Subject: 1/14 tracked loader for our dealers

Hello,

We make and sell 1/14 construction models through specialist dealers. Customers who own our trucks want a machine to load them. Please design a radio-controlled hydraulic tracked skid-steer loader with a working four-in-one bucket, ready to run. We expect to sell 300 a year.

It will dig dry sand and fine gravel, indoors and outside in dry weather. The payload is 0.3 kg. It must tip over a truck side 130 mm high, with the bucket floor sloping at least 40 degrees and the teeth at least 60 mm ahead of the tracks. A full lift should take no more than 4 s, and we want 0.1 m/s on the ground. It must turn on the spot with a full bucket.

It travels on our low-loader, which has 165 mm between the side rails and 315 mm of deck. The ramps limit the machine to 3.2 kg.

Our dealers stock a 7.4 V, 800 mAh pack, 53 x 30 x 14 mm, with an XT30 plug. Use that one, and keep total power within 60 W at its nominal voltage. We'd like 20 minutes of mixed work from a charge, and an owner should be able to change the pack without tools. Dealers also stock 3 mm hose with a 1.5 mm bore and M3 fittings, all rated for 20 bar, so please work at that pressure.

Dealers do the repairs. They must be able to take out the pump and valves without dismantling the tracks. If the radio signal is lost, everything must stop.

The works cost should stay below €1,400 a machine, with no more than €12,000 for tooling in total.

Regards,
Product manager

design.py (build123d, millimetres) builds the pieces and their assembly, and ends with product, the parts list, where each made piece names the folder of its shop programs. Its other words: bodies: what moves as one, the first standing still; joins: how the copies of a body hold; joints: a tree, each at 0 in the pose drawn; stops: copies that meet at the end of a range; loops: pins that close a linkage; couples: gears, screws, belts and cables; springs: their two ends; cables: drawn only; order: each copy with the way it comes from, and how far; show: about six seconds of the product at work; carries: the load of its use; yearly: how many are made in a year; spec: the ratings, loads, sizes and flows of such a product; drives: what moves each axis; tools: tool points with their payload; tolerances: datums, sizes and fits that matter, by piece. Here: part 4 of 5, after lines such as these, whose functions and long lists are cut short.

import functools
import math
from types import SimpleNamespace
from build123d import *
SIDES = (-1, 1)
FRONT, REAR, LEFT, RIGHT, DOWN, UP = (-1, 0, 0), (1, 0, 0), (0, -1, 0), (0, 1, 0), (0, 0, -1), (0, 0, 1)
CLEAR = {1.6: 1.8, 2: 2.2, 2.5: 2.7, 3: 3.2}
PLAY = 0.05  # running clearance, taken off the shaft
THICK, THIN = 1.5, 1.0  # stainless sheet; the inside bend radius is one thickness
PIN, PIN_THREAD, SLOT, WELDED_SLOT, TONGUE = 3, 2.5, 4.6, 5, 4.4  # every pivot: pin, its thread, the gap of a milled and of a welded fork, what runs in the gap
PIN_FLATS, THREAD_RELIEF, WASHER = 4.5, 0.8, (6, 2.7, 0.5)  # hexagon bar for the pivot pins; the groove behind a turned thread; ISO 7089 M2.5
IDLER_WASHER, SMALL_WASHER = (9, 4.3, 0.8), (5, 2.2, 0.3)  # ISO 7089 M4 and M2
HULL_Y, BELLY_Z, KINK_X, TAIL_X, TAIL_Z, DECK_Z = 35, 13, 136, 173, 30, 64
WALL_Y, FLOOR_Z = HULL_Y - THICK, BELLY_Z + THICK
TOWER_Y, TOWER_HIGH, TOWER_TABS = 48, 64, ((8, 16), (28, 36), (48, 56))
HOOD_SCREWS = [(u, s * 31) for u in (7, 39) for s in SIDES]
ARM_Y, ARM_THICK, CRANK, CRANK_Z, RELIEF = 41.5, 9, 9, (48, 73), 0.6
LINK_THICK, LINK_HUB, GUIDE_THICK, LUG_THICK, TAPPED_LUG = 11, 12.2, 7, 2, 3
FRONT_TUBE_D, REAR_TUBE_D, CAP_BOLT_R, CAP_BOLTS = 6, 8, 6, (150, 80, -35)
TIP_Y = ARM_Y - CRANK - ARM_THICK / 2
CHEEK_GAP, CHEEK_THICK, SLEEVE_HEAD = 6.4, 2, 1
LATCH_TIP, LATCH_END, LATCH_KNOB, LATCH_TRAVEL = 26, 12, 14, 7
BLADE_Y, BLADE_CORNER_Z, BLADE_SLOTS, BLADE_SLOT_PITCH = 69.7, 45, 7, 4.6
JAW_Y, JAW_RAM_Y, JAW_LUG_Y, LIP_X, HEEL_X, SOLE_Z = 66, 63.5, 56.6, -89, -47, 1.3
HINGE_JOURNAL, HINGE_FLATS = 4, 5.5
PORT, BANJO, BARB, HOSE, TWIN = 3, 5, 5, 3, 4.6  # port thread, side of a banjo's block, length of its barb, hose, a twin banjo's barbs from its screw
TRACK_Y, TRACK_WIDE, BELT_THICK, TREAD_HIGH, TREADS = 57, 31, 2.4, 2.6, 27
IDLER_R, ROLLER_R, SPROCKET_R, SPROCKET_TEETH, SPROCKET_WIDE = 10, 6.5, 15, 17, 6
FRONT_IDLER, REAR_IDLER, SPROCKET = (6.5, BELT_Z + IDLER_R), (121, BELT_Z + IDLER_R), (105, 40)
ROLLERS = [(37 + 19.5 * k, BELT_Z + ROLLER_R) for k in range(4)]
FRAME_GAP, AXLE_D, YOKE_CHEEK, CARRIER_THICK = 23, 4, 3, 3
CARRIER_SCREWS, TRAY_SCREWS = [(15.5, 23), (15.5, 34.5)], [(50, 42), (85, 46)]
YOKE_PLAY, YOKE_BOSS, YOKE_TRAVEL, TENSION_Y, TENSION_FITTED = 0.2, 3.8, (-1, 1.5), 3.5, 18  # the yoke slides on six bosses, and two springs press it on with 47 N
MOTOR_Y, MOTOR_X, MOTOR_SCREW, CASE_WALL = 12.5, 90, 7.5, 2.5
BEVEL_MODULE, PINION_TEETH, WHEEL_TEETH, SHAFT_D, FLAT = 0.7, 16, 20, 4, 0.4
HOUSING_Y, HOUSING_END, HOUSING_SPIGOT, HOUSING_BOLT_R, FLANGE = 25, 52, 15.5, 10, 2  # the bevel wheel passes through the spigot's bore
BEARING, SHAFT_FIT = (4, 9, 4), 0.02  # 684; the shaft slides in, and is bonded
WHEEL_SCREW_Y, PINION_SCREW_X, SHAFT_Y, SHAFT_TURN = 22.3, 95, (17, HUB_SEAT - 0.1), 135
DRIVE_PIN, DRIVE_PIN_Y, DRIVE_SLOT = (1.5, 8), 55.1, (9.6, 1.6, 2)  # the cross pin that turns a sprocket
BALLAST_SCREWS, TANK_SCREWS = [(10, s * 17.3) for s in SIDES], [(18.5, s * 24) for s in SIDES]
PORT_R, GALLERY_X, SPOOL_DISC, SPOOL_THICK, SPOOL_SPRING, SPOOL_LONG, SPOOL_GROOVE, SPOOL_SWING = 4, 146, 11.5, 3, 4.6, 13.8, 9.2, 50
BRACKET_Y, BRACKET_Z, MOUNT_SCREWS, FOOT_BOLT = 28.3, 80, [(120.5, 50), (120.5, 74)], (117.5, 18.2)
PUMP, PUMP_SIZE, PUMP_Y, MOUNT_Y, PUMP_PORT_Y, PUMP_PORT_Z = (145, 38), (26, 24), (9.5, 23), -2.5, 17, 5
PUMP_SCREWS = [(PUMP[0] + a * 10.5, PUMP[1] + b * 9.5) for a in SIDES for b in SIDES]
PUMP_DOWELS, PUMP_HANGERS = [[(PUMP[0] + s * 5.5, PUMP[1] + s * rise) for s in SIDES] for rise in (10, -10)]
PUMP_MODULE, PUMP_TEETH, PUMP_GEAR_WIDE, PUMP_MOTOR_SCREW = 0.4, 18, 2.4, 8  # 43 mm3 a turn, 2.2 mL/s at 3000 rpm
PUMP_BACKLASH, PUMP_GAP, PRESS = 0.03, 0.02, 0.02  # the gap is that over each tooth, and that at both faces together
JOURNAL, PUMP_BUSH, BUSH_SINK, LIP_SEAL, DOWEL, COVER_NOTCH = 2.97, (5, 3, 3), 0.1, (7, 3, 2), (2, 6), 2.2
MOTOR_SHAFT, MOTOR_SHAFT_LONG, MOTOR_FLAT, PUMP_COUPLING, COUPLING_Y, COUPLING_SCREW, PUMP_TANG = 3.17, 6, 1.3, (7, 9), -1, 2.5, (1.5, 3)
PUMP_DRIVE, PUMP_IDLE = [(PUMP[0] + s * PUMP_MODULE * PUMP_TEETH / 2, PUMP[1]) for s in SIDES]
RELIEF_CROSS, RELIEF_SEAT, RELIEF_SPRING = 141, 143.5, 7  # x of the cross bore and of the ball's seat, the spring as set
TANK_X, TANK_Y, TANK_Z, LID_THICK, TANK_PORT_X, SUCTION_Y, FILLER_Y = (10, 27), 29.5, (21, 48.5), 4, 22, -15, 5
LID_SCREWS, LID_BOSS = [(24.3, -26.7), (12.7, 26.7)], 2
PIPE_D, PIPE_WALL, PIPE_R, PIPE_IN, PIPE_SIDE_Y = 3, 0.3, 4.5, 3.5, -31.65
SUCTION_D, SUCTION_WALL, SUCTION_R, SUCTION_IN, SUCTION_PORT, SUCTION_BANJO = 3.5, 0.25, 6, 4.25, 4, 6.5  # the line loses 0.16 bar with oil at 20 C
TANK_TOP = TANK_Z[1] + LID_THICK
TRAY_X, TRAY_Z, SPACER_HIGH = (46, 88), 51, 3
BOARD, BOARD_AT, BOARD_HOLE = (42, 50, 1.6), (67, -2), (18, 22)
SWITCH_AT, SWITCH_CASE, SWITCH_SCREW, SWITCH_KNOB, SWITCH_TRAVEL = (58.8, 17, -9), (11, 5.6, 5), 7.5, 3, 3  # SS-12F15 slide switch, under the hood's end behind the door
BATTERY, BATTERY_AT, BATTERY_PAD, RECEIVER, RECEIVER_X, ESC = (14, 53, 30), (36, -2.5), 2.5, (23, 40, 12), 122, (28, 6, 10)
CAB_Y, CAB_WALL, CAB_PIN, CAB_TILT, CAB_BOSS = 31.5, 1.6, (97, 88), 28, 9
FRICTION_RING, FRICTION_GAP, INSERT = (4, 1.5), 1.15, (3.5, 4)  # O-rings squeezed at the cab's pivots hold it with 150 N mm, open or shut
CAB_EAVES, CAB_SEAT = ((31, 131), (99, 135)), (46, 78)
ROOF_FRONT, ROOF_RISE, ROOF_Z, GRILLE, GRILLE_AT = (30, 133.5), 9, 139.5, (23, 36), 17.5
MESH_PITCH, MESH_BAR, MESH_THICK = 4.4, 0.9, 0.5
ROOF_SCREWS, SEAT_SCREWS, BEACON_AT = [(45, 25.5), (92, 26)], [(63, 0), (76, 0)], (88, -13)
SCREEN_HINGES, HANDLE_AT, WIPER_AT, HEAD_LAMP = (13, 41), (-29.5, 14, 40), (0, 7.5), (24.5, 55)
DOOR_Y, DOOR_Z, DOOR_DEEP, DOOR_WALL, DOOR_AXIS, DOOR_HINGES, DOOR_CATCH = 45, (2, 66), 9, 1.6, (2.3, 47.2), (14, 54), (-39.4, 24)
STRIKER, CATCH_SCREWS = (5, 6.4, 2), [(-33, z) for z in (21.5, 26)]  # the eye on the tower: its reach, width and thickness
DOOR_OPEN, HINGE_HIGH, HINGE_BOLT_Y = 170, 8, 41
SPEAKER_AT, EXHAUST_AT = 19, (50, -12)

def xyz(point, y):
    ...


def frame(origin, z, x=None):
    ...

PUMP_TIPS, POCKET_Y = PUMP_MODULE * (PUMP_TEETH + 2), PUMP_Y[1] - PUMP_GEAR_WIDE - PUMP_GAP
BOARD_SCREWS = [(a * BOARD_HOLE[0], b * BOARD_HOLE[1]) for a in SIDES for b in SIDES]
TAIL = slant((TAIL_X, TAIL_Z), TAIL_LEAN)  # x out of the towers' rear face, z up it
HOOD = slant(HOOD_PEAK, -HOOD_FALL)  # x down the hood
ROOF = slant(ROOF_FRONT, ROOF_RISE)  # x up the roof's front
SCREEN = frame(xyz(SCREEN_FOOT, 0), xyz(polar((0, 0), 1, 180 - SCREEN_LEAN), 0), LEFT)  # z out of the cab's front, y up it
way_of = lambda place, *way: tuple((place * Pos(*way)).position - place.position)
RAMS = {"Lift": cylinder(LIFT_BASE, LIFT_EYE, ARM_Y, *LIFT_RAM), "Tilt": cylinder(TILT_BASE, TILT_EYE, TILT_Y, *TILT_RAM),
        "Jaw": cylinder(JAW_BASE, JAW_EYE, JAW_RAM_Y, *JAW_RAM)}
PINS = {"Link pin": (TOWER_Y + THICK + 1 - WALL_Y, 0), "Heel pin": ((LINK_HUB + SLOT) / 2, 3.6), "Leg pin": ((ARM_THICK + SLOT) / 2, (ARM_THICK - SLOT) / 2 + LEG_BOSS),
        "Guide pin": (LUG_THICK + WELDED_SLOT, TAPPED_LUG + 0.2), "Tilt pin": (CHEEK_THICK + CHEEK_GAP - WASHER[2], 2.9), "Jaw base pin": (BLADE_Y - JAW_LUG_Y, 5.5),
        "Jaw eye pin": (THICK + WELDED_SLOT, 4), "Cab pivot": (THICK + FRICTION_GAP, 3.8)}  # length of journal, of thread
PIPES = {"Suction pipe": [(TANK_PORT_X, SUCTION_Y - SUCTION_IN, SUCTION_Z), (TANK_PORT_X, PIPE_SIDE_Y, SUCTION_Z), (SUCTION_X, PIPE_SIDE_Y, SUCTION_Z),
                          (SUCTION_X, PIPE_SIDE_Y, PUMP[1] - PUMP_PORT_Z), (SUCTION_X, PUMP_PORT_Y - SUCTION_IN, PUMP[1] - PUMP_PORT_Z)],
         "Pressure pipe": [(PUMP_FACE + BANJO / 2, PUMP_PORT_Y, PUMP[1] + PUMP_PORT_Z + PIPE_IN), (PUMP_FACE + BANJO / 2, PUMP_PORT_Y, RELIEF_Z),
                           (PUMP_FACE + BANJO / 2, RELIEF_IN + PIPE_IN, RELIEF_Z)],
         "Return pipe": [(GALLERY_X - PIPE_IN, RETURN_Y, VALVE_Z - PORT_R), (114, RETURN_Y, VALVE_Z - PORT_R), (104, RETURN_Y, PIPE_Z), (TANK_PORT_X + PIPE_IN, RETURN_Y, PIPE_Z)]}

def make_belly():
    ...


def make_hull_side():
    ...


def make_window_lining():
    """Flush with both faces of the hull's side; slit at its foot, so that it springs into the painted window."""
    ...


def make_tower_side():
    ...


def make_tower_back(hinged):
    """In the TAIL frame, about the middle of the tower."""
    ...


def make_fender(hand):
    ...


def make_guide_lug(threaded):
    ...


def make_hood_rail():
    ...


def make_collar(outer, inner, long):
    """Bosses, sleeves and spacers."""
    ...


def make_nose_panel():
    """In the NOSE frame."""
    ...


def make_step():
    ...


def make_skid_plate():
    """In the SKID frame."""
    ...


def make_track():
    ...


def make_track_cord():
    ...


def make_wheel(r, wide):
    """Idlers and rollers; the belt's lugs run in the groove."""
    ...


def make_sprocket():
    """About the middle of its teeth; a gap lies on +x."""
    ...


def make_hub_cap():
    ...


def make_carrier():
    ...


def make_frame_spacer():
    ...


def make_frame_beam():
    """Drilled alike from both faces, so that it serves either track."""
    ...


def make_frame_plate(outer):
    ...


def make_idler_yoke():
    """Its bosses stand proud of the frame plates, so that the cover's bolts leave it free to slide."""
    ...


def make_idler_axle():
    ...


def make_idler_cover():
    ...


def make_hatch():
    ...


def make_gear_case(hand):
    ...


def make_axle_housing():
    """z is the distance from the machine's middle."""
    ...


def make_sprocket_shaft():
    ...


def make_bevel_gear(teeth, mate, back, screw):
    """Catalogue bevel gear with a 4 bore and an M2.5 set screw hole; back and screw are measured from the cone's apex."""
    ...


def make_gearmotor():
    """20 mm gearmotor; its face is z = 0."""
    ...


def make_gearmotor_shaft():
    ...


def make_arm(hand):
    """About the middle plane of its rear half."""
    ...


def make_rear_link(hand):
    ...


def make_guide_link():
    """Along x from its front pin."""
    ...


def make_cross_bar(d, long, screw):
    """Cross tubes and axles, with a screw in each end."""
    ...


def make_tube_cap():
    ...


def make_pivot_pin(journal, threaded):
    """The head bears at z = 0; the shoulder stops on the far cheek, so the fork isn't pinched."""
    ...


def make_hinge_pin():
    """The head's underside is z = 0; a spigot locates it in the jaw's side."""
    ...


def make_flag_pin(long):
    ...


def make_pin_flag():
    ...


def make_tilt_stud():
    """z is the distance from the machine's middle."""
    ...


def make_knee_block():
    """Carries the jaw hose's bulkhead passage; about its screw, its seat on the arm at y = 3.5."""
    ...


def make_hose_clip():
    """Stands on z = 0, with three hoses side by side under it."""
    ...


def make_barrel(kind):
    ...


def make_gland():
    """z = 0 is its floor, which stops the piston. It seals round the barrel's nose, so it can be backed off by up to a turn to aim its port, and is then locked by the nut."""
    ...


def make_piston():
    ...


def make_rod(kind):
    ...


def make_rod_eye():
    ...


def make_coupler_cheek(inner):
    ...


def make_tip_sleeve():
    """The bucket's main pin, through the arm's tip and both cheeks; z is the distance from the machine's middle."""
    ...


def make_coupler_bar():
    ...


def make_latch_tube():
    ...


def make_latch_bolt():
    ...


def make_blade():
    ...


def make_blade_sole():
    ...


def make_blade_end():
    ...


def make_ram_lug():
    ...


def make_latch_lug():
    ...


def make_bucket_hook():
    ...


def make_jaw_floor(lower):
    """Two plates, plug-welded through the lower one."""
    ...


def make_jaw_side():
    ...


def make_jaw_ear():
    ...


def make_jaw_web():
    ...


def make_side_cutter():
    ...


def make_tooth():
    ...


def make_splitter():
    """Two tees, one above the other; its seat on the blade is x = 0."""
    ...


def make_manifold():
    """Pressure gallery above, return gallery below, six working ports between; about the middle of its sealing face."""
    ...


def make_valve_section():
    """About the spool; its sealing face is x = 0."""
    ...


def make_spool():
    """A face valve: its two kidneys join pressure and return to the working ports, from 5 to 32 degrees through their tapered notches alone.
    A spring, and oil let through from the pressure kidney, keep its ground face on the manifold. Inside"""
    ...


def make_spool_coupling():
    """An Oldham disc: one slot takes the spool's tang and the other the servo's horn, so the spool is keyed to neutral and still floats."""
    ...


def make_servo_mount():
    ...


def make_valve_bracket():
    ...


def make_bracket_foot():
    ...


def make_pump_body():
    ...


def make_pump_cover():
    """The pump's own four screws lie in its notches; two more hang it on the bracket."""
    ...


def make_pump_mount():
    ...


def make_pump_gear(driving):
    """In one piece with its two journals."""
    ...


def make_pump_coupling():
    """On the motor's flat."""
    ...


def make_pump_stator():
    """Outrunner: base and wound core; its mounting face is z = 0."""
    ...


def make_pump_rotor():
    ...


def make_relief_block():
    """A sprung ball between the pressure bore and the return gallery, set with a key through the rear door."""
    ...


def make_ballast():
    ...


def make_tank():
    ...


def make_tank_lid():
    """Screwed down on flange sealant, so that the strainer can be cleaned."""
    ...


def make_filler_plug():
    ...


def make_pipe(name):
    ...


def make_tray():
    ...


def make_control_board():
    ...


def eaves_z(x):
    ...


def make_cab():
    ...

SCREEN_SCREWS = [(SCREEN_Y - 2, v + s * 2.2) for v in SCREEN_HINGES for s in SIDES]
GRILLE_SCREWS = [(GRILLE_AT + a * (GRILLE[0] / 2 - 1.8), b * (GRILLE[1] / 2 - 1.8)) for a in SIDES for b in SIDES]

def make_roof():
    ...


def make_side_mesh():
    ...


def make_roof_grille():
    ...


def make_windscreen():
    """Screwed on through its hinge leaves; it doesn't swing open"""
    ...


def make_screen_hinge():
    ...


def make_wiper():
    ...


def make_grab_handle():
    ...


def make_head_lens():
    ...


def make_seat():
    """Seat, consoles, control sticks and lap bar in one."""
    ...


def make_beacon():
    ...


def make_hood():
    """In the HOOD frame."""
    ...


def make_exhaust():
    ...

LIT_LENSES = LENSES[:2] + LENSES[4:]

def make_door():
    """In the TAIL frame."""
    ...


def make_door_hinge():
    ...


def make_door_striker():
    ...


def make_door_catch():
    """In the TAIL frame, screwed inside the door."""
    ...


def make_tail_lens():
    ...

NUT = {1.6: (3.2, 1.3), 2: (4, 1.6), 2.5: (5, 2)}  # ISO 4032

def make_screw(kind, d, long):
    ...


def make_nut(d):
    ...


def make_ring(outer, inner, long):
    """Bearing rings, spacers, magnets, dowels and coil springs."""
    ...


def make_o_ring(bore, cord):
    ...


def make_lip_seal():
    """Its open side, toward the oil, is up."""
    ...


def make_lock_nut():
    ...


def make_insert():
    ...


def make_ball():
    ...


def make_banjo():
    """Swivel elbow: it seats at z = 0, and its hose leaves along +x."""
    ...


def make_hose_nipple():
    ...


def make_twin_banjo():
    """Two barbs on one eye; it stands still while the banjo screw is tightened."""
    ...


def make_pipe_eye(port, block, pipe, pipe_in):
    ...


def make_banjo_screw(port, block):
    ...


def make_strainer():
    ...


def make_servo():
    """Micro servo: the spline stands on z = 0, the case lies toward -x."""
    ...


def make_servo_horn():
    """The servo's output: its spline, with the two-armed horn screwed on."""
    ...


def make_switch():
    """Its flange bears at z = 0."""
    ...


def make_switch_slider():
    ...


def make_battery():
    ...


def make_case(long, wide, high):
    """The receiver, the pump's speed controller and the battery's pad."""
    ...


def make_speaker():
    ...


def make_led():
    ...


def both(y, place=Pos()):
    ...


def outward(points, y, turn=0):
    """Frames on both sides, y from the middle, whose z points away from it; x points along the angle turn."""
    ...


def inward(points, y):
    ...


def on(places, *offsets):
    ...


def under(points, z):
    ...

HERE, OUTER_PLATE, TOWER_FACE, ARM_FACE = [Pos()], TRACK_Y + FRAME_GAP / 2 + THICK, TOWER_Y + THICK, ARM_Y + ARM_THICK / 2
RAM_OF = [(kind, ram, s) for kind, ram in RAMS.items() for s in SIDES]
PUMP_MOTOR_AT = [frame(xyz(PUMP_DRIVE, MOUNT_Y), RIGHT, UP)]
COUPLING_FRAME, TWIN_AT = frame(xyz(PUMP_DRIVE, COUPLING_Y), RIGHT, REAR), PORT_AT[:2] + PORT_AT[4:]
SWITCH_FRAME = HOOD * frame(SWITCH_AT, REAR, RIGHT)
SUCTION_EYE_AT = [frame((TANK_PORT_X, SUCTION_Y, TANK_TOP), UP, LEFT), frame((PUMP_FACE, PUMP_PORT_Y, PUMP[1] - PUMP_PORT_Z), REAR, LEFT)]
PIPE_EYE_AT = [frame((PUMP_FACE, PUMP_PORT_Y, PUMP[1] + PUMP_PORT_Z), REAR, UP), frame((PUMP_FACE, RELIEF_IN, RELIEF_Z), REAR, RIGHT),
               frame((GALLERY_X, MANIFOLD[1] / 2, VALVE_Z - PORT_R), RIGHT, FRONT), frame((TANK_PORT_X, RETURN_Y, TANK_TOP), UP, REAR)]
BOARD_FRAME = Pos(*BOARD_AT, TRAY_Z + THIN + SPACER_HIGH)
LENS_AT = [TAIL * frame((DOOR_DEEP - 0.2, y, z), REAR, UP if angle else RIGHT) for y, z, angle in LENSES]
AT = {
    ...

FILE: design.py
    "Pump body": HERE, "Pump cover": HERE, "Pump mount": HERE, "Pump stator": PUMP_MOTOR_AT, "Pump rotor": PUMP_MOTOR_AT,
    "Stator screw": on(PUMP_MOTOR_AT, *[Pos(s * PUMP_MOTOR_SCREW, 0, 3) for s in SIDES]), "Shaft seal": [frame(xyz(PUMP_DRIVE, PUMP_Y[0]), RIGHT)],
    "Pump coupling": [COUPLING_FRAME], "Coupling set screw": [COUPLING_FRAME * frame((MOTOR_FLAT + 2, 0, COUPLING_SCREW), REAR)],
    "Driving gear": [frame(xyz(PUMP_DRIVE, POCKET_Y + PUMP_GAP / 2), RIGHT, REAR)],
    "Idle gear": [frame(xyz(PUMP_IDLE, POCKET_Y + PUMP_GAP / 2), RIGHT, REAR) * Rot(0, 0, 180 / PUMP_TEETH)],
    "Pump bush": [frame(xyz(p, y), way) * Pos(0, 0, BUSH_SINK) for y, way in ((POCKET_Y, LEFT), (PUMP_Y[1], RIGHT)) for p in (PUMP_DRIVE, PUMP_IDLE)],
    "Pump dowel": [frame(xyz(p, PUMP_Y[1] - DOWEL[1] / 2), RIGHT) for p in PUMP_DOWELS], "Pump seal": [frame(xyz(PUMP, PUMP_Y[1] - 0.4), RIGHT)],
    "Pump screw": [frame(xyz(p, BRACKET_Y - COVER_NOTCH), RIGHT) for p in PUMP_SCREWS], "Pump hanger screw": [frame(xyz(p, BRACKET_Y + THICK), RIGHT) for p in PUMP_HANGERS],
    "Suction pipe": HERE, "Suction eye": SUCTION_EYE_AT, "Suction screw": on(SUCTION_EYE_AT, Pos(0, 0, SUCTION_BANJO)),
    "Pressure pipe": HERE, "Return pipe": HERE, "Pipe eye": PIPE_EYE_AT, "Banjo screw": on(PIPE_EYE_AT + TWIN_AT, Pos(0, 0, BANJO)),
    "Ballast": HERE, "Tank": HERE, "Tank lid": HERE, "Tank screw": under(TANK_SCREWS, FLOOR_Z + 2.9), "Lid screw": [Pos(*p, TANK_TOP) for p in LID_SCREWS],
    "Filler plug": [Pos(TANK_PORT_X, FILLER_Y, TANK_TOP + LID_BOSS)], "Strainer": [Pos(TANK_PORT_X, SUCTION_Y, TANK_Z[1] - LID_BOSS)],

    "Tray": HERE, "Tray nut": inward(TRAY_SCREWS, WALL_Y - THIN) + under([(BOARD_AT[0] + x, BOARD_AT[1] + y) for x, y in BOARD_SCREWS], TRAY_Z),
    "Control board": [BOARD_FRAME], "Board spacer": [BOARD_FRAME * Pos(x, y, -SPACER_HIGH) for x, y in BOARD_SCREWS],
    "Board screw": [BOARD_FRAME * Pos(x, y, BOARD[2]) for x, y in BOARD_SCREWS], "Battery pad": [Pos(*BATTERY_AT, FLOOR_Z)], "Battery": [Pos(*BATTERY_AT, FLOOR_Z + BATTERY_PAD)],
    "Receiver": [Pos(RECEIVER_X, 0, BRACKET_Z + THICK)], "Pump controller": [Pos(BOARD_AT[0], THIN + ESC[1] / 2 - WALL_Y, 39)],
    "Switch": [SWITCH_FRAME], "Switch slider": [SWITCH_FRAME * Pos(-SWITCH_TRAVEL / 2, 0, 0)], "Switch screw": [SWITCH_FRAME * Pos(s * SWITCH_SCREW, 0, 0.5) for s in SIDES],

    "Cab": HERE, "Cab pivot": outward(CAB_PIN, HULL_Y), "Cab insert": outward(CAB_PIN, WALL_Y - FRICTION_GAP), "Friction ring": outward(CAB_PIN, WALL_Y - FRICTION_GAP / 2),
    "Roof": HERE, "Roof screw": [Pos(x, s * y, eaves_z(x) + 2) for x, y in ROOF_SCREWS for s in SIDES],
    "Side mesh": both(CAB_Y - MESH_THICK / 2), "Roof grille": [ROOF], "Grille screw": [ROOF * Pos(x, y, MESH_THICK) for x, y in GRILLE_SCREWS],
    "Windscreen": [SCREEN], "Screen hinge": [SCREEN * Pos(SCREEN_SCREWS[0][0], v, THIN) for v in SCREEN_HINGES],
    "Screen screw": [SCREEN * Pos(u, v, THIN + MESH_THICK) for u, v in SCREEN_SCREWS], "Wiper": [SCREEN * Pos(*WIPER_AT, THIN)],
    "Wiper bolt": [SCREEN * Pos(*WIPER_AT, THIN + MESH_THICK)], "Wiper nut": [SCREEN * Pos(*WIPER_AT, -NUT[1.6][1])], "Grab handle": [SCREEN],
    "Head lens": [SCREEN * Pos(0, 0, -0.2) * Rot(0, turn, 0) for turn in (0, 180)],
    "Head lamp": [SCREEN * Pos(s * HEAD_LAMP[0], HEAD_LAMP[1] + 1.6, -6.4) * Rot(0, 0, turn) for s, turn in zip(SIDES, (0, 180))],
    "Seat": HERE, "Seat screw": under(SEAT_SCREWS, CAB_SEAT[1] - CAB_WALL), "Beacon": [Pos(*BEACON_AT, ROOF_Z + 1.5)], "Beacon lamp": [Pos(*BEACON_AT, ROOF_Z - 0.5)],
    "Hood": [HOOD], "Hood bolt": [HOOD * Pos(u, y, 1.6) for u, y in HOOD_SCREWS], "Exhaust": [HOOD * Pos(*EXHAUST_AT, 1.6)], "Speaker": [HOOD * Pos(SPEAKER_AT + 2, 0, 2.8)],
    "Door": [TAIL], "Door hinge": [TAIL * Pos(0, 0, z) for z in DOOR_HINGES], "Door pin": [TAIL * Pos(*DOOR_AXIS, z - HINGE_HIGH) for z in DOOR_HINGES],
    "Hinge bolt": [TAIL * frame((1.8, HINGE_BOLT_Y, z + s * 2), REAR) for z in DOOR_HINGES for s in SIDES], "Door magnet": [TAIL * frame((STRIKER[0], *DOOR_CATCH), REAR)],
    "Door catch": [TAIL], "Catch screw": [TAIL * frame((DOOR_DEEP + 1, *p), REAR) for p in CATCH_SCREWS],
    "Amber lens": LENS_AT[:2] + LENS_AT[4:], "Clear lens": LENS_AT[2:4], "Tail lamp": [TAIL * frame((3.4, y, z), REAR, UP) for y, z, _ in LIT_LENSES],
}

SCREWS = {  # kind, thread, length
    "Nose bolt": ("hex", 2, 5), "Step bolt": ("hex", 1.6, 4), "Skid bolt": ("hex", 1.6, 3), "Belly screw": ("button", 2, 6), "Carrier bolt": ("hex", 2, 8),
    "Beam screw": ("cap", 2.5, 30), "Axle bolt": ("hex", 2, 6), "Cover bolt": ("hex", 1.6, 5), "Yoke bolt": ("hex", 1.6, 5), "Motor screw": ("button", 2.5, 6),
    "Pinion set screw": ("set", 2.5, 3), "Wheel set screw": ("set", 2.5, 4), "Sprocket screw": ("cap", 2, 4), "Link set screw": ("set", 2.5, 3), "Coupling set screw": ("set", 2, 2),
    "Housing screw": ("button", 2, 10), "Hub bolt": ("hex", 1.6, 4), "Rear tube screw": ("button", 2.5, 6), "Cap bolt": ("hex", 1.6, 4),
    "Front tube screw": ("cap", 2.5, 12), "Flag bolt": ("hex", 1.6, 4), "Stud screw": ("cap", 2.5, 8), "Knee screw": ("cap", 2, 12), "Clip bolt": ("hex", 1.6, 5),
    "Latch knob": ("hex", 1.6, 4), "Tip screw": ("cap", 2, 25), "Tooth screw": ("sunk", 1.6, 6), "Splitter bolt": ("hex", 1.6, 4),
    "Valve screw": ("cap", 2, 8), "Servo screw": ("cap", 2, 6), "Bracket screw": ("button", 2, 5), "Hanger screw": ("button", 2, 5), "Relief screw": ("cap", 2, 8),
    "Relief adjuster": ("set", 4, 4), "Gallery plug": ("set", PORT, 3), "Stator screw": ("cap", 3, 6), "Pump screw": ("cap", 2, 20), "Tank screw": ("cap", 2, 6), "Board screw": ("button", 2, 8),
    "Pump hanger screw": ("button", 2, 6), "Lid screw": ("button", 2, 8), "Switch screw": ("forming", 1.6, 4), "Catch screw": ("forming", 1.6, 6),
    "Roof screw": ("forming", 1.6, 6), "Grille screw": ("forming", 1.6, 4), "Screen screw": ("forming", 1.6, 6),
    "Wiper bolt": ("hex", 1.6, 3), "Seat screw": ("forming", 1.6, 5), "Hood bolt": ("hex", 1.6, 4), "Hinge bolt": ("hex", 1.6, 4)}
NUTS = {1.6: ("Step", "Tooth", "Wiper"), 2: ("Nose", "Carrier", "Tray", "Tip"), 2.5: ("Stud", "Jaw")}
SPRINGS = {"Tension spring": (5, 0.8, TENSION_FITTED, 23, 12), "Latch spring": (2.8, 0.3, 2 * LATCH_END, 28, 24), "Relief spring": (3.1, 0.5, RELIEF_SPRING, 8.7, 8),
           "Spool spring": (8, 0.8, SPOOL_SPRING, 8, 2)}  # outside, wire, fitted, free, coils

GREEN, BLACK, BRIGHT, NYLON = "#78d630 paint", "#26282c paint", "stainless steel", "#2b2d33 plastic"
STEEL, TURNING_STEEL, BRASS, BRONZE = "stainless steel 304", "stainless steel 303", "brass C360", "phosphor bronze"
ALUMINIUM, SHEET_ALUMINIUM, PIN_STEEL = "aluminium 6061-T6", "aluminium 5052-H32", "steel C45"
MADE = {  # function, its sizes, material, finish
    "Belly": (make_belly, (), STEEL, GREEN), "Hull side": (make_hull_side, (), STEEL, GREEN), "Window lining": (make_window_lining, (), "PA12", NYLON), "Tower side": (make_tower_side, (), STEEL, GREEN),
    "Left tower back": (make_tower_back, (False,), STEEL, GREEN), "Right tower back": (make_tower_back, (True,), STEEL, GREEN),
    "Left fender": (make_fender, (-1,), STEEL, GREEN), "Right fender": (make_fender, (1,), STEEL, GREEN),
    "Inner guide lug": (make_guide_lug, (True,), STEEL, GREEN), "Outer guide lug": (make_guide_lug, (False,), STEEL, GREEN),
    "Hood rail": (make_hood_rail, (), STEEL, GREEN), "Door striker": (make_door_striker, (), "stainless steel 430", GREEN),
    "Lift boss": (make_collar, (6, PIN + 0.2, (TOWER_Y - HULL_Y - WELDED_SLOT) / 2), STEEL, GREEN), "Tower ring": (make_collar, (9, PIN + 0.2, 1), STEEL, GREEN),
    "Nose panel": (make_nose_panel, (), STEEL, GREEN), "Step": (make_step, (), STEEL, BLACK), "Skid plate": (make_skid_plate, (), "PA12", NYLON),
    "Track": (make_track, (), "rubber NR", "#2c2e33 rubber"), "Carrier": (make_carrier, (), ALUMINIUM, BLACK), "Frame spacer": (make_frame_spacer, (), ALUMINIUM, BLACK),
    "Inner frame plate": (make_frame_plate, (False,), SHEET_ALUMINIUM, BLACK), "Outer frame plate": (make_frame_plate, (True,), STEEL, GREEN),
    "Frame beam": (make_frame_beam, (), ALUMINIUM, BLACK), "Axle": (make_cross_bar, (AXLE_D - PLAY, FRAME_GAP, 2), BRONZE, "bronze"),
    "Roller": (make_wheel, (ROLLER_R, FRAME_GAP - 0.4), ALUMINIUM, "aluminium"), "Rear idler": (make_wheel, (IDLER_R, FRAME_GAP - 0.4), ALUMINIUM, "aluminium"),
    "Front idler": (make_wheel, (IDLER_R, FRAME_GAP - 2 * (YOKE_CHEEK + IDLER_WASHER[2]) - 0.4), ALUMINIUM, "aluminium"), "Idler yoke": (make_idler_yoke, (), ALUMINIUM, BLACK),
    "Idler axle": (make_idler_axle, (), BRONZE, "bronze"), "Idler cover": (make_idler_cover, (), STEEL, GREEN), "Hatch": (make_hatch, (), STEEL, BLACK),
    "Left gear case": (make_gear_case, (-1,), ALUMINIUM, "aluminium"), "Right gear case": (make_gear_case, (1,), ALUMINIUM, "aluminium"),
    "Axle housing": (make_axle_housing, (), ALUMINIUM, BLACK), "Sprocket shaft": (make_sprocket_shaft, (), TURNING_STEEL, BRIGHT),
    "Shaft spacer": (make_collar, (5.6, SHAFT_D + 0.1, TRACK_Y - SPROCKET_WIDE / 2 - HOUSING_END), BRASS, "brass"),
    "Sprocket": (make_sprocket, (), ALUMINIUM, BLACK), "Hub cap": (make_hub_cap, (), ALUMINIUM, BLACK),
    "Left rear link": (make_rear_link, (-1,), ALUMINIUM, GREEN), "Right rear link": (make_rear_link, (1,), ALUMINIUM, GREEN),
    "Rear tube": (make_cross_bar, (REAR_TUBE_D - PLAY, 2 * ARM_Y + LINK_THICK, 2.5), ALUMINIUM, BLACK), "Tube cap": (make_tube_cap, (), STEEL, BLACK),
    "Guide link": (make_guide_link, (), ALUMINIUM, GREEN), "Left arm": (make_arm, (-1,), ALUMINIUM, GREEN), "Right arm": (make_arm, (1,), ALUMINIUM, GREEN),
    "Front tube": (make_cross_bar, (FRONT_TUBE_D, 2 * TIP_Y, 2.5), ALUMINIUM, GREEN),
    **{name: (make_pivot_pin, sizes, PIN_STEEL, "nickel") for name, sizes in PINS.items()},
    "Jaw hinge pin": (make_hinge_pin, (), PIN_STEEL, "nickel"),
    "Lift base pin": (make_flag_pin, (TOWER_FACE - WALL_Y,), PIN_STEEL, "nickel"), "Lift eye pin": (make_flag_pin, (ARM_THICK,), PIN_STEEL, "nickel"),
    "Pin flag": (make_pin_flag, (), STEEL, BRIGHT), "Tilt stud": (make_tilt_stud, (), PIN_STEEL, "nickel"),
    "Knee block": (make_knee_block, (), ALUMINIUM, BLACK), "Hose clip": (make_hose_clip, (), "PA12", NYLON),
    **{f"{kind} barrel": (make_barrel, (kind,), TURNING_STEEL, BRIGHT) for kind in RAMS}, **{f"{kind} rod": (make_rod, (kind,), TURNING_STEEL, BRIGHT) for kind in RAMS},
    "Gland": (make_gland, (), BRASS, BLACK), "Piston": (make_piston, (), BRASS, "brass"), "Rod eye": (make_rod_eye, (), TURNING_STEEL, BRIGHT),
    "Inner cheek": (make_coupler_cheek, (True,), STEEL, BLACK), "Outer cheek": (make_coupler_cheek, (False,), STEEL, BLACK),
    "Coupler bar": (make_coupler_bar, (), STEEL, BLACK), "Latch tube": (make_latch_tube, (), STEEL, BLACK), "Latch bolt": (make_latch_bolt, (), TURNING_STEEL, BRIGHT),
    "Cheek spacer": (make_collar, (5.5, AXLE_D + 0.1, CHEEK_GAP), STEEL, BLACK), "Tip sleeve": (make_tip_sleeve, (), BRONZE, "bronze"),
    "Blade": (make_blade, (), STEEL, BLACK), "Blade sole": (make_blade_sole, (), STEEL, BLACK), "Blade end": (make_blade_end, (), STEEL, BLACK),
    "Ram lug": (make_ram_lug, (), STEEL, BLACK), "Latch lug": (make_latch_lug, (), STEEL, BLACK), "Bucket hook": (make_bucket_hook, (), STEEL, BLACK),
    "Ram spacer": (make_collar, (5, PIN + 0.1, 3), ALUMINIUM, BLACK), "Hinge spacer": (make_collar, (6.5, HINGE_JOURNAL + 0.1, BLADE_Y - JAW_Y - THICK - 0.3), BRONZE, "bronze"),
    "Wear plate": (make_jaw_floor, (True,), STEEL, BLACK), "Jaw floor": (make_jaw_floor, (False,), STEEL, BLACK), "Jaw side": (make_jaw_side, (), STEEL, BLACK),
    "Jaw web": (make_jaw_web, (), STEEL, BLACK), "Jaw ear": (make_jaw_ear, (), STEEL, BLACK), "Side cutter": (make_side_cutter, (), STEEL, BLACK),
    "Tooth": (make_tooth, (), "cast steel", "blackened steel"), "Splitter": (make_splitter, (), BRASS, "brass"),
    "Manifold": (make_manifold, (), BRASS, "brass"), "Valve section": (make_valve_section, (), BRASS, "brass"), "Spool": (make_spool, (), TURNING_STEEL, BRIGHT),
    "Spool coupling": (make_spool_coupling, (), "acetal (POM)", "white plastic"), "Pump coupling": (make_pump_coupling, (), TURNING_STEEL, BRIGHT),
    "Servo mount": (make_servo_mount, (), ALUMINIUM, BLACK), "Valve bracket": (make_valve_bracket, (), SHEET_ALUMINIUM, "dark grey paint"),
    "Bracket foot": (make_bracket_foot, (), ALUMINIUM, "aluminium"), "Relief block": (make_relief_block, (), BRASS, "brass"),
    "Pump body": (make_pump_body, (), ALUMINIUM, "aluminium"), "Pump cover": (make_pump_cover, (), ALUMINIUM, BLACK), "Pump mount": (make_pump_mount, (), ALUMINIUM, BLACK),
    "Driving gear": (make_pump_gear, (True,), "alloy steel 42CrMo4", "steel"), "Idle gear": (make_pump_gear, (False,), "alloy steel 42CrMo4", "steel"),
    **{name: (make_pipe, (name,), "brass C260", "brass") for name in PIPES},
    "Ballast": (make_ballast, (), BRASS, "brass"), "Tank": (make_tank, (), ALUMINIUM, "aluminium"), "Tank lid": (make_tank_lid, (), ALUMINIUM, "aluminium"), "Filler plug": (make_filler_plug, (), BRASS, "brass"),
    "Tray": (make_tray, (), STEEL, BRIGHT), "Control board": (make_control_board, (), "FR4", "green plastic"),
    "Cab": (make_cab, (), "PA12", NYLON), "Roof": (make_roof, (), "PA12", NYLON), "Side mesh": (make_side_mesh, (), STEEL, BLACK), "Roof grille": (make_roof_grille, (), STEEL, BLACK),
    "Windscreen": (make_windscreen, (), "acrylic", "clear"), "Screen hinge": (make_screen_hinge, (), STEEL, BRIGHT), "Wiper": (make_wiper, (), STEEL, BLACK),
    "Grab handle": (make_grab_handle, (), STEEL, BLACK), "Head lens": (make_head_lens, (), "acrylic", "clear"), "Seat": (make_seat, (), "PA12", "dark grey plastic"),
    "Beacon": (make_beacon, (), "acrylic", "#ff9a10 plastic"), "Hood": (make_hood, (), "PA12", NYLON), "Exhaust": (make_exhaust, (), "PA12", NYLON),
    "Door": (make_door, (), "PA12", NYLON), "Door catch": (make_door_catch, (), "PA12", NYLON), "Door hinge": (make_door_hinge, (), "brass CC754S", BLACK),
    "Amber lens": (make_tail_lens, (), "acrylic", "#ff9a10 plastic"), "Clear lens": (make_tail_lens, (), "acrylic", "clear"),
    **{name: (make_ring, (outer, outer - 2 * wire, fitted), "spring steel", "steel") for name, (outer, wire, fitted, _, _) in SPRINGS.items()}}

GEARMOTOR = "brushed gear motor 20 mm, 7.4 V 4 W, 120:1, 85 rpm, 0.4 N m, stall 1.8 A"
OUTRUNNER, MICRO_SERVO = "brushless outrunner motor 26 x 25, 1100 KV, 7.4 V 45 W, 3.17 shaft with a flat", "micro servo 13 g, metal gears, with its horn, 5 V 2 W, 0.2 N m"
SLIDE_SWITCH = "slide switch SS-12F15, 50 V 0.5 A"
fitting = lambda make, name, grams, *sizes: (make, sizes, {"bought": name, "material": "brass", "finish": "nickel", "grams": grams})
seal = lambda bore, cord=1: (make_o_ring, (bore, cord), {"bought": f"ORING {bore}x{cord}", "material": "rubber NBR"})
lamp = (make_led, (), {"bought": "LED 3"})
BOUGHT = {  # function, its sizes, how it is sold
    "Gearmotor": (make_gearmotor, (), {"bought": GEARMOTOR, "material": "steel", "finish": "zinc steel", "grams": 46}),
    "Gearmotor shaft": (make_gearmotor_shaft, (), {"bought": GEARMOTOR, "material": "steel", "finish": "steel", "grams": 2}),
    "Bevel pinion": (make_bevel_gear, (PINION_TEETH, WHEEL_TEETH, SPROCKET[0] - MOTOR_X - CASE_WALL - 0.1, SPROCKET[0] - PINION_SCREW_X),
                     {"bought": "hardened bevel gear, module 0.7, 16 teeth, bore 4", "material": "steel", "finish": "blackened steel", "grams": 3}),
    "Bevel wheel": (make_bevel_gear, (WHEEL_TEETH, PINION_TEETH, HOUSING_Y - MOTOR_Y, WHEEL_SCREW_Y - MOTOR_Y),
                    {"bought": "hardened bevel gear, module 0.7, 20 teeth, bore 4", "material": "steel", "finish": "blackened steel", "grams": 6}),
    "Bearing outer ring": (make_ring, (BEARING[1], 5.9, BEARING[2]), {"bought": "BEARING 684"}), "Bearing inner ring": (make_ring, (5.6, BEARING[0], BEARING[2]), {"bought": "BEARING 684"}),
    **{f"{name} nut": (make_nut, (d,), {"bought": f"ISO4032 M{d}"}) for d, names in NUTS.items() for name in names},
    "Pin washer": (make_ring, WASHER, {"bought": "ISO7089 M2.5"}), **{f"{name} washer": (make_ring, IDLER_WASHER, {"bought": "ISO7089 M4"}) for name in ("Idler", "Tip")},
    **{f"{name} washer": (make_ring, SMALL_WASHER, {"bought": "ISO7089 M2"}) for name in ("Sprocket", "Sleeve")},
    "Track cord": (make_track_cord, (), {"bought": "endless woven aramid tape 13 x 0.25, 323 long", "material": "fabric", "finish": "#2c2e33 rubber", "grams": 1.1}),
    "Lock nut": (make_lock_nut, (), {"bought": "thin panel nut M8 x 0.5, 10 across flats", "material": "steel", "finish": "blackened steel", "grams": 0.6}),
    **{name: fitting(make_banjo, "M3 swivel banjo elbow with sealing washers, for 3 x 1.5 hose", 1.3) for name in ("Knee banjo", "Base banjo", "Gland banjo", "Splitter banjo", "Pressure banjo")},
    **{name: fitting(make_hose_nipple, "M3 straight nipple with sealing washer, for 3 x 1.5 hose", 0.6) for name in ("Knee nipple", "Splitter nipple", "Valve nipple")},
    "Twin banjo": fitting(make_twin_banjo, "M3 twin banjo eye with sealing washers, for two 3 x 1.5 hoses", 2.8),
    "Pipe eye": fitting(make_pipe_eye, "M3 banjo eye with sealing washers, for 3 mm pipe", 0.8, PORT, BANJO, PIPE_D, PIPE_IN),
    "Suction eye": fitting(make_pipe_eye, "M4 banjo eye with sealing washers, for 3.5 mm pipe", 1.5, SUCTION_PORT, SUCTION_BANJO, SUCTION_D, SUCTION_IN),
    "Banjo screw": fitting(make_banjo_screw, "M3 hollow banjo screw", 0.6, PORT, BANJO), "Suction screw": fitting(make_banjo_screw, "M4 hollow banjo screw", 1.1, SUCTION_PORT, SUCTION_BANJO),

    "Strainer": fitting(make_strainer, "M4 suction strainer, wire mesh", 1.5),
    "Piston seal": seal(4.2), "Spool seal": seal(2.4), "Rod seal": seal(3), "Gland seal": seal(7), "Section seal": seal(12), "Pump seal": seal(17), "Relief seal": seal(2),
    "Shaft seal": (make_lip_seal, (), {"bought": "rotary lip seal 3 x 7 x 2", "material": "rubber NBR", "finish": "black rubber", "grams": 0.15}),
    "Pump bush": (make_ring, PUMP_BUSH, {"bought": "bronze plain bush 3 x 5 x 3", "material": "bronze", "finish": "bronze", "grams": 0.3}),
    "Relief ball": (make_ball, (), {"bought": "BALL 3"}), "Pump dowel": (make_ring, (DOWEL[0], 0, DOWEL[1]), {"bought": "ISO2338 2x6"}),
    "Drive pin": (make_ring, (DRIVE_PIN[0], 0, DRIVE_PIN[1]), {"bought": "ISO2338 1.5x8"}), "Friction ring": seal(*FRICTION_RING), "Cab insert": (make_insert, (), {"bought": "INSERT M2.5x4"}),
    "Switch": (make_switch, (), {"bought": SLIDE_SWITCH, "material": "steel", "finish": "zinc steel", "grams": 1}),
    "Switch slider": (make_switch_slider, (), {"bought": SLIDE_SWITCH, "material": "plastic", "finish": "black plastic", "grams": 0.1}),
    "Door pin": (make_ring, (1.5, 0, 2 * HINGE_HIGH), {"bought": "ISO2338 1.5x16"}), "Door magnet": (make_ring, (4, 0, 2), {"bought": "MAGNET 4x2"}),
    "Servo": (make_servo, (), {"bought": MICRO_SERVO, "material": "plastic", "finish": "black plastic", "grams": 12.5}),
    "Servo spline": (make_servo_horn, (), {"bought": MICRO_SERVO, "material": "brass", "finish": "brass", "grams": 0.7}),
    "Pump stator": (make_pump_stator, (), {"bought": OUTRUNNER, "material": "aluminium", "finish": "#f08018 paint", "grams": 22}),
    "Pump rotor": (make_pump_rotor, (), {"bought": OUTRUNNER, "material": "steel", "finish": "chrome", "grams": 16}),
    "Board spacer": (make_ring, (4, CLEAR[2], SPACER_HIGH), {"bought": "nylon spacer 4 x 2.2 x 3", "material": "nylon", "finish": "white plastic", "grams": 0.03}),
    "Battery": (make_battery, (), {"bought": "lithium polymer battery 2S 7.4 V 800 mAh with pull tab, XT30 plug and XH balance plug; its own protection board reads a thermistor and cuts out",
                                   "material": "plastic", "finish": "blue plastic", "grams": 46}),
    "Battery pad": (make_case, (*BATTERY[:2], BATTERY_PAD), {"bought": "self-adhesive hook-and-loop pad 14 x 53", "material": "foam", "finish": "black plastic", "grams": 0.3}),
    "Receiver": (make_case, RECEIVER, {"bought": "2.4 GHz receiver, 10 channels and serial bus, with failsafe, 5 V 0.3 W", "material": "plastic", "finish": "black plastic", "grams": 12}),
    "Pump controller": (make_case, ESC, {"bought": "brushless speed controller 2S 12 A", "material": "plastic", "finish": "red plastic", "grams": 7}),
    "Speaker": (make_speaker, (), {"bought": "speaker 20 mm, 32 ohm 0.5 W", "material": "steel", "finish": "black plastic", "grams": 3}),
    "Head lamp": lamp, "Tail lamp": lamp, "Beacon lamp": lamp}


def screw_name(kind, d, long):
    size = f"M{d}x{long}"
    listed = {"cap": "ISO4762", "set": "ISO4026", "button": "ISO7380" * (d > 2), "hex": "ISO4017" * (d > 1.6)}.get(kind)
    words = {"button": "button head socket screw", "hex": "small-head hexagon scale bolt", "sunk": "countersunk cross-head screw DIN 965", "forming": "thread-forming hexagon screw for plastics"}
    return {"bought": f"{listed} {size}"} if listed else {"bought": f"{words[kind]} {size}", "material": "steel", "finish": "blackened steel" if kind in ("button", "sunk") else BRIGHT}


BOUGHT |= {name: (make_screw, sizes, screw_name(*sizes)) for name, sizes in SCREWS.items()}


def shape(name, drilled=True):
    make, sizes = (MADE | BOUGHT)[name][:2]
    return make(*sizes, drilled=drilled)


def fitted(name):
    return [place * shape(name) for place in AT[name]]


if __name__ == "__main__":
    assembly = Compound(children=[
        *fitted("Belly"),  # Belly
        *fitted("Hull side"),  # Hull side
        *fitted("Window lining"),  # Window lining
        *fitted("Tower side"),  # Tower side
        *fitted("Left tower back"),  # Left tower back
        *fitted("Right tower back"),  # Right tower back
        *fitted("Left fender"),  # Left fender
        *fitted("Right fender"),  # Right fender
        *fitted("Inner guide lug"),  # Inner guide lug
        *fitted("Outer guide lug"),  # Outer guide lug
        *fitted("Hood rail"),  # Hood rail
        *fitted("Door striker"),  # Door striker
        *fitted("Lift boss"),  # Lift boss
        *fitted("Tower ring"),  # Tower ring
        *fitted("Nose panel"),  # Nose panel
        *fitted("Nose bolt"),  # Nose bolt
        *fitted("Nose nut"),  # Nose nut
        *fitted("Step"),  # Step
        *fitted("Step bolt"),  # Step bolt
        *fitted("Step nut"),  # Step nut
        *fitted("Skid plate"),  # Skid plate
        *fitted("Skid bolt"),  # Skid bolt
        *fitted("Belly screw"),  # Belly screw
        *fitted("Track"),  # Track
        *fitted("Track cord"),  # Track cord
        *fitted("Carrier"),  # Carrier
        *fitted("Carrier bolt"),  # Carrier bolt
        *fitted("Carrier nut"),  # Carrier nut
        *fitted("Idler washer"),  # Idler washer
        *fitted("Frame spacer"),  # Frame spacer
        *fitted("Inner frame plate"),  # Inner frame plate
        *fitted("Frame beam"),  # Frame beam
        *fitted("Beam screw"),  # Beam screw
        *fitted("Outer frame plate"),  # Outer frame plate
        *fitted("Axle"),  # Axle
        *fitted("Axle bolt"),  # Axle bolt
        *fitted("Roller"),  # Roller
        *fitted("Rear idler"),  # Rear idler
        *fitted("Front idler"),  # Front idler
        *fitted("Idler yoke"),  # Idler yoke
        *fitted("Idler axle"),  # Idler axle
        *fitted("Tension spring"),  # Tension spring
        *fitted("Idler cover"),  # Idler cover
        *fitted("Yoke bolt"),  # Yoke bolt
        *fitted("Hatch"),  # Hatch
        *fitted("Cover bolt"),  # Cover bolt
        *fitted("Left gear case"),  # Left gear case
        *fitted("Right gear case"),  # Right gear case
        *fitted("Gearmotor"),  # Gearmotor
        *fitted("Gearmotor shaft"),  # Gearmotor shaft
        *fitted("Motor screw"),  # Motor screw
        *fitted("Bevel pinion"),  # Bevel pinion
        *fitted("Bevel wheel"),  # Bevel wheel
        *fitted("Pinion set screw"),  # Pinion set screw
        *fitted("Wheel set screw"),  # Wheel set screw
        *fitted("Axle housing"),  # Axle housing
        *fitted("Housing screw"),  # Housing screw
        *fitted("Bearing outer ring"),  # Bearing outer ring
        *fitted("Bearing inner ring"),  # Bearing inner ring
        *fitted("Sprocket shaft"),  # Sprocket shaft
        *fitted("Shaft spacer"),  # Shaft spacer
        *fitted("Sprocket"),  # Sprocket
        *fitted("Drive pin"),  # Drive pin
        *fitted("Sprocket washer"),  # Sprocket washer
        *fitted("Sprocket screw"),  # Sprocket screw
        *fitted("Hub cap"),  # Hub cap
        *fitted("Hub bolt"),  # Hub bolt
        *fitted("Left rear link"),  # Left rear link
        *fitted("Right rear link"),  # Right rear link
        *fitted("Rear tube"),  # Rear tube
        *fitted("Tube cap"),  # Tube cap
        *fitted("Rear tube screw"),  # Rear tube screw
        *fitted("Cap bolt"),  # Cap bolt
        *fitted("Link pin"),  # Link pin
        *fitted("Link set screw"),  # Link set screw
        *fitted("Guide link"),  # Guide link
        *fitted("Guide pin"),  # Guide pin
        *fitted("Left arm"),  # Left arm
        *fitted("Right arm"),  # Right arm
        *fitted("Heel pin"),  # Heel pin
        *fitted("Leg pin"),  # Leg pin
        *fitted("Front tube"),  # Front tube
        *fitted("Front tube screw"),  # Front tube screw
        *fitted("Lift base pin"),  # Lift base pin
        *fitted("Lift eye pin"),  # Lift eye pin
        *fitted("Pin flag"),  # Pin flag
        *fitted("Flag bolt"),  # Flag bolt
        *fitted("Tilt stud"),  # Tilt stud
        *fitted("Stud screw"),  # Stud screw
        *fitted("Stud nut"),  # Stud nut
        *fitted("Pin washer"),  # Pin washer
        *fitted("Knee block"),  # Knee block
        *fitted("Knee screw"),  # Knee screw
        *fitted("Knee banjo"),  # Knee banjo
        *fitted("Knee nipple"),  # Knee nipple
        *fitted("Hose clip"),  # Hose clip
        *fitted("Clip bolt"),  # Clip bolt
        *fitted("Lift barrel"),  # Lift barrel
        *fitted("Tilt barrel"),  # Tilt barrel
        *fitted("Jaw barrel"),  # Jaw barrel
        *fitted("Gland"),  # Gland
        *fitted("Piston"),  # Piston
        *fitted("Rod eye"),  # Rod eye
        *fitted("Lift rod"),  # Lift rod
        *fitted("Tilt rod"),  # Tilt rod
        *fitted("Jaw rod"),  # Jaw rod
        *fitted("Piston seal"),  # Piston seal
        *fitted("Rod seal"),  # Rod seal
        *fitted("Gland seal"),  # Gland seal
        *fitted("Lock nut"),  # Lock nut
        *fitted("Base banjo"),  # Base banjo
        *fitted("Gland banjo"),  # Gland banjo
        *fitted("Inner cheek"),  # Inner cheek
        *fitted("Outer cheek"),  # Outer cheek
        *fitted("Coupler bar"),  # Coupler bar
        *fitted("Latch tube"),  # Latch tube
        *fitted("Latch bolt"),  # Latch bolt
        *fitted("Latch knob"),  # Latch knob
        *fitted("Latch spring"),  # Latch spring
        *fitted("Cheek spacer"),  # Cheek spacer
        *fitted("Tip sleeve"),  # Tip sleeve
        *fitted("Tip washer"),  # Tip washer
        *fitted("Tip screw"),  # Tip screw
        *fitted("Sleeve washer"),  # Sleeve washer
        *fitted("Tip nut"),  # Tip nut
        *fitted("Tilt pin"),  # Tilt pin
        *fitted("Blade"),  # Blade
        *fitted("Blade sole"),  # Blade sole
        *fitted("Blade end"),  # Blade end
        *fitted("Ram lug"),  # Ram lug
        *fitted("Latch lug"),  # Latch lug
        *fitted("Bucket hook"),  # Bucket hook
        *fitted("Ram spacer"),  # Ram spacer
        *fitted("Jaw base pin"),  # Jaw base pin
        *fitted("Hinge spacer"),  # Hinge spacer
        *fitted("Jaw hinge pin"),  # Jaw hinge pin
        *fitted("Jaw eye pin"),  # Jaw eye pin
        *fitted("Jaw nut"),  # Jaw nut
        *fitted("Wear plate"),  # Wear plate
        *fitted("Jaw floor"),  # Jaw floor
        *fitted("Jaw side"),  # Jaw side
        *fitted("Jaw web"),  # Jaw web
        *fitted("Jaw ear"),  # Jaw ear
        *fitted("Side cutter"),  # Side cutter
        *fitted("Tooth"),  # Tooth
        *fitted("Tooth screw"),  # Tooth screw
        *fitted("Tooth nut"),  # Tooth nut
        *fitted("Splitter"),  # Splitter
        *fitted("Splitter bolt"),  # Splitter bolt
        *fitted("Splitter nipple"),  # Splitter nipple
        *fitted("Splitter banjo"),  # Splitter banjo
        *fitted("Manifold"),  # Manifold
        *fitted("Valve section"),  # Valve section
        *fitted("Spool"),  # Spool
        *fitted("Spool seal"),  # Spool seal
        *fitted("Spool spring"),  # Spool spring
        *fitted("Section seal"),  # Section seal
        *fitted("Valve screw"),  # Valve screw
        *fitted("Twin banjo"),  # Twin banjo
        *fitted("Valve nipple"),  # Valve nipple
        *fitted("Gallery plug"),  # Gallery plug
        *fitted("Pressure banjo"),  # Pressure banjo
        *fitted("Servo mount"),  # Servo mount
        *fitted("Servo"),  # Servo
        *fitted("Servo spline"),  # Servo spline
        *fitted("Spool coupling"),  # Spool coupling
        *fitted("Servo screw"),  # Servo screw
        *fitted("Valve bracket"),  # Valve bracket
        *fitted("Bracket foot"),  # Bracket foot
        *fitted("Bracket screw"),  # Bracket screw
        *fitted("Hanger screw"),  # Hanger screw
        *fitted("Relief block"),  # Relief block
        *fitted("Relief screw"),  # Relief screw
        *fitted("Relief seal"),  # Relief seal
        *fitted("Relief ball"),  # Relief ball
        *fitted("Relief spring"),  # Relief spring
        *fitted("Relief adjuster"),  # Relief adjuster
        *fitted("Pump body"),  # Pump body
        *fitted("Pump cover"),  # Pump cover
        *fitted("Pump mount"),  # Pump mount
        *fitted("Pump stator"),  # Pump stator
        *fitted("Pump rotor"),  # Pump rotor
        *fitted("Stator screw"),  # Stator screw
        *fitted("Shaft seal"),  # Shaft seal
        *fitted("Pump coupling"),  # Pump coupling
        *fitted("Coupling set screw"),  # Coupling set screw
        *fitted("Driving gear"),  # Driving gear
        *fitted("Idle gear"),  # Idle gear
        *fitted("Pump bush"),  # Pump bush
        *fitted("Pump dowel"),  # Pump dowel
        *fitted("Pump seal"),  # Pump seal
        *fitted("Pump screw"),  # Pump screw
        *fitted("Pump hanger screw"),  # Pump hanger screw
        *fitted("Suction pipe"),  # Suction pipe
        *fitted("Suction eye"),  # Suction eye
        *fitted("Suction screw"),  # Suction screw
        *fitted("Pressure pipe"),  # Pressure pipe
        *fitted("Return pipe"),  # Return pipe
        *fitted("Pipe eye"),  # Pipe eye
        *fitted("Banjo screw"),  # Banjo screw
        *fitted("Ballast"),  # Ballast
        *fitted("Tank"),  # Tank
        *fitted("Tank lid"),  # Tank lid
        *fitted("Tank screw"),  # Tank screw
        *fitted("Lid screw"),  # Lid screw
        *fitted("Filler plug"),  # Filler plug
        *fitted("Strainer"),  # Strainer
        *fitted("Tray"),  # Tray
        *fitted("Tray nut"),  # Tray nut
        *fitted("Control board"),  # Control board
        *fitted("Board spacer"),  # Board spacer
        *fitted("Board screw"),  # Board screw
        *fitted("Battery pad"),  # Battery pad
        *fitted("Battery"),  # Battery
        *fitted("Receiver"),  # Receiver
        *fitted("Pump controller"),  # Pump controller
        *fitted("Switch"),  # Switch
        *fitted("Switch slider"),  # Switch slider
        *fitted("Switch screw"),  # Switch screw
        *fitted("Cab"),  # Cab
        *fitted("Cab pivot"),  # Cab pivot
        *fitted("Cab insert"),  # Cab insert
        *fitted("Friction ring"),  # Friction ring
        *fitted("Roof"),  # Roof
        *fitted("Roof screw"),  # Roof screw
        *fitted("Side mesh"),  # Side mesh
        *fitted("Roof grille"),  # Roof grille
        *fitted("Grille screw"),  # Grille screw
        *fitted("Windscreen"),  # Windscreen
        *fitted("Screen hinge"),  # Screen hinge
        *fitted("Screen screw"),  # Screen screw
        *fitted("Wiper"),  # Wiper
        *fitted("Wiper bolt"),  # Wiper bolt
        *fitted("Wiper nut"),  # Wiper nut
        *fitted("Grab handle"),  # Grab handle
        *fitted("Head lens"),  # Head lens
        *fitted("Head lamp"),  # Head lamp
        *fitted("Seat"),  # Seat
        *fitted("Seat screw"),  # Seat screw
        *fitted("Beacon"),  # Beacon
        *fitted("Beacon lamp"),  # Beacon lamp
        *fitted("Hood"),  # Hood
        *fitted("Hood bolt"),  # Hood bolt
        *fitted("Exhaust"),  # Exhaust
        *fitted("Speaker"),  # Speaker
        *fitted("Door"),  # Door
        *fitted("Door hinge"),  # Door hinge
        *fitted("Door pin"),  # Door pin
        *fitted("Hinge bolt"),  # Hinge bolt
        *fitted("Door magnet"),  # Door magnet
        *fitted("Door catch"),  # Door catch
        *fitted("Catch screw"),  # Catch screw
        *fitted("Amber lens"),  # Amber lens
        *fitted("Clear lens"),  # Clear lens
        *fitted("Tail lamp"),  # Tail lamp
    ])

# ---------------------------------------------------------------- the product

def all_of(*names):
    return [f"{name}-{k + 1}" for name in names for k in range(len(AT[name]))]


def share(k, parts, *names):
    """The k-th of so many equal shares of each piece's copies: share(0, 2, ...) is the left side."""
    return [copy for name in names for copy in all_of(name)[k * len(AT[name]) // parts:(k + 1) * len(AT[name]) // parts]]


def place_of(copy):
    name, _, number = copy.rpartition("-")
    return AT[name][int(number) - 1]


def put(copies, way, travel):
    return {"put": [copies] if isinstance(copies, str) else copies, "from": [round(v, 5) for v in way], "travel": travel}


def axial(copies, travel, sign=1):
    """Steps that bring each copy in along its own z; those that come the same way go together."""
    ways = {}
    for copy in [copies] if isinstance(copies, str) else copies:
        ways.setdefault(tuple(round(v, 5) + 0.0 for v in way_of(place_of(copy), 0, 0, sign)), []).append(copy)
    return [put(same, way, travel) for way, same in ways.items()]


def screwed(copies):
    return axial(copies, SCREWS.get(copies[0].rpartition("-")[0], (0, 0, 10))[2] + 2)


def start(copy):
    return {"put": [copy]}


def group(name, *steps):
    return {"group": name, "steps": [s for step in steps for s in (step if isinstance(step, list) else [step])]}


def seated(copy):
    """An O-ring is stretched or folded into its groove, and springs back there; "opened" is the nearest word"""
    return {"put": [copy], "in_place": "opened"}


HANDS = list(enumerate(zip(("left", "right"), SIDES)))
RAM_NAMES = [f"{hand} {kind.lower()}" for kind in RAMS for hand in ("left", "right")]
WHEELS = [(f"{hand} {what}", copy, at, s, r) for k, (hand, s) in HANDS
          for what, copy, at, r in [("front idler", f"Front idler-{k + 1}", FRONT_IDLER, IDLER_R), ("rear idler", f"Rear idler-{k + 1}", REAR_IDLER, IDLER_R)]
          + [(f"roller {n + 1}", f"Roller-{4 * k + n + 1}", at, ROLLER_R) for n, at in enumerate(ROLLERS)]]
CIRCUITS = ("lift", "jaw", "tilt")
PIPE_EYES = {"Suction pipe": all_of("Suction eye"), "Pressure pipe": share(0, 2, "Pipe eye"), "Return pipe": share(1, 2, "Pipe eye")}


def ram_copy(k, what):
    return f"{RAM_OF[k][0]} {what}-{k % 2 + 1}"
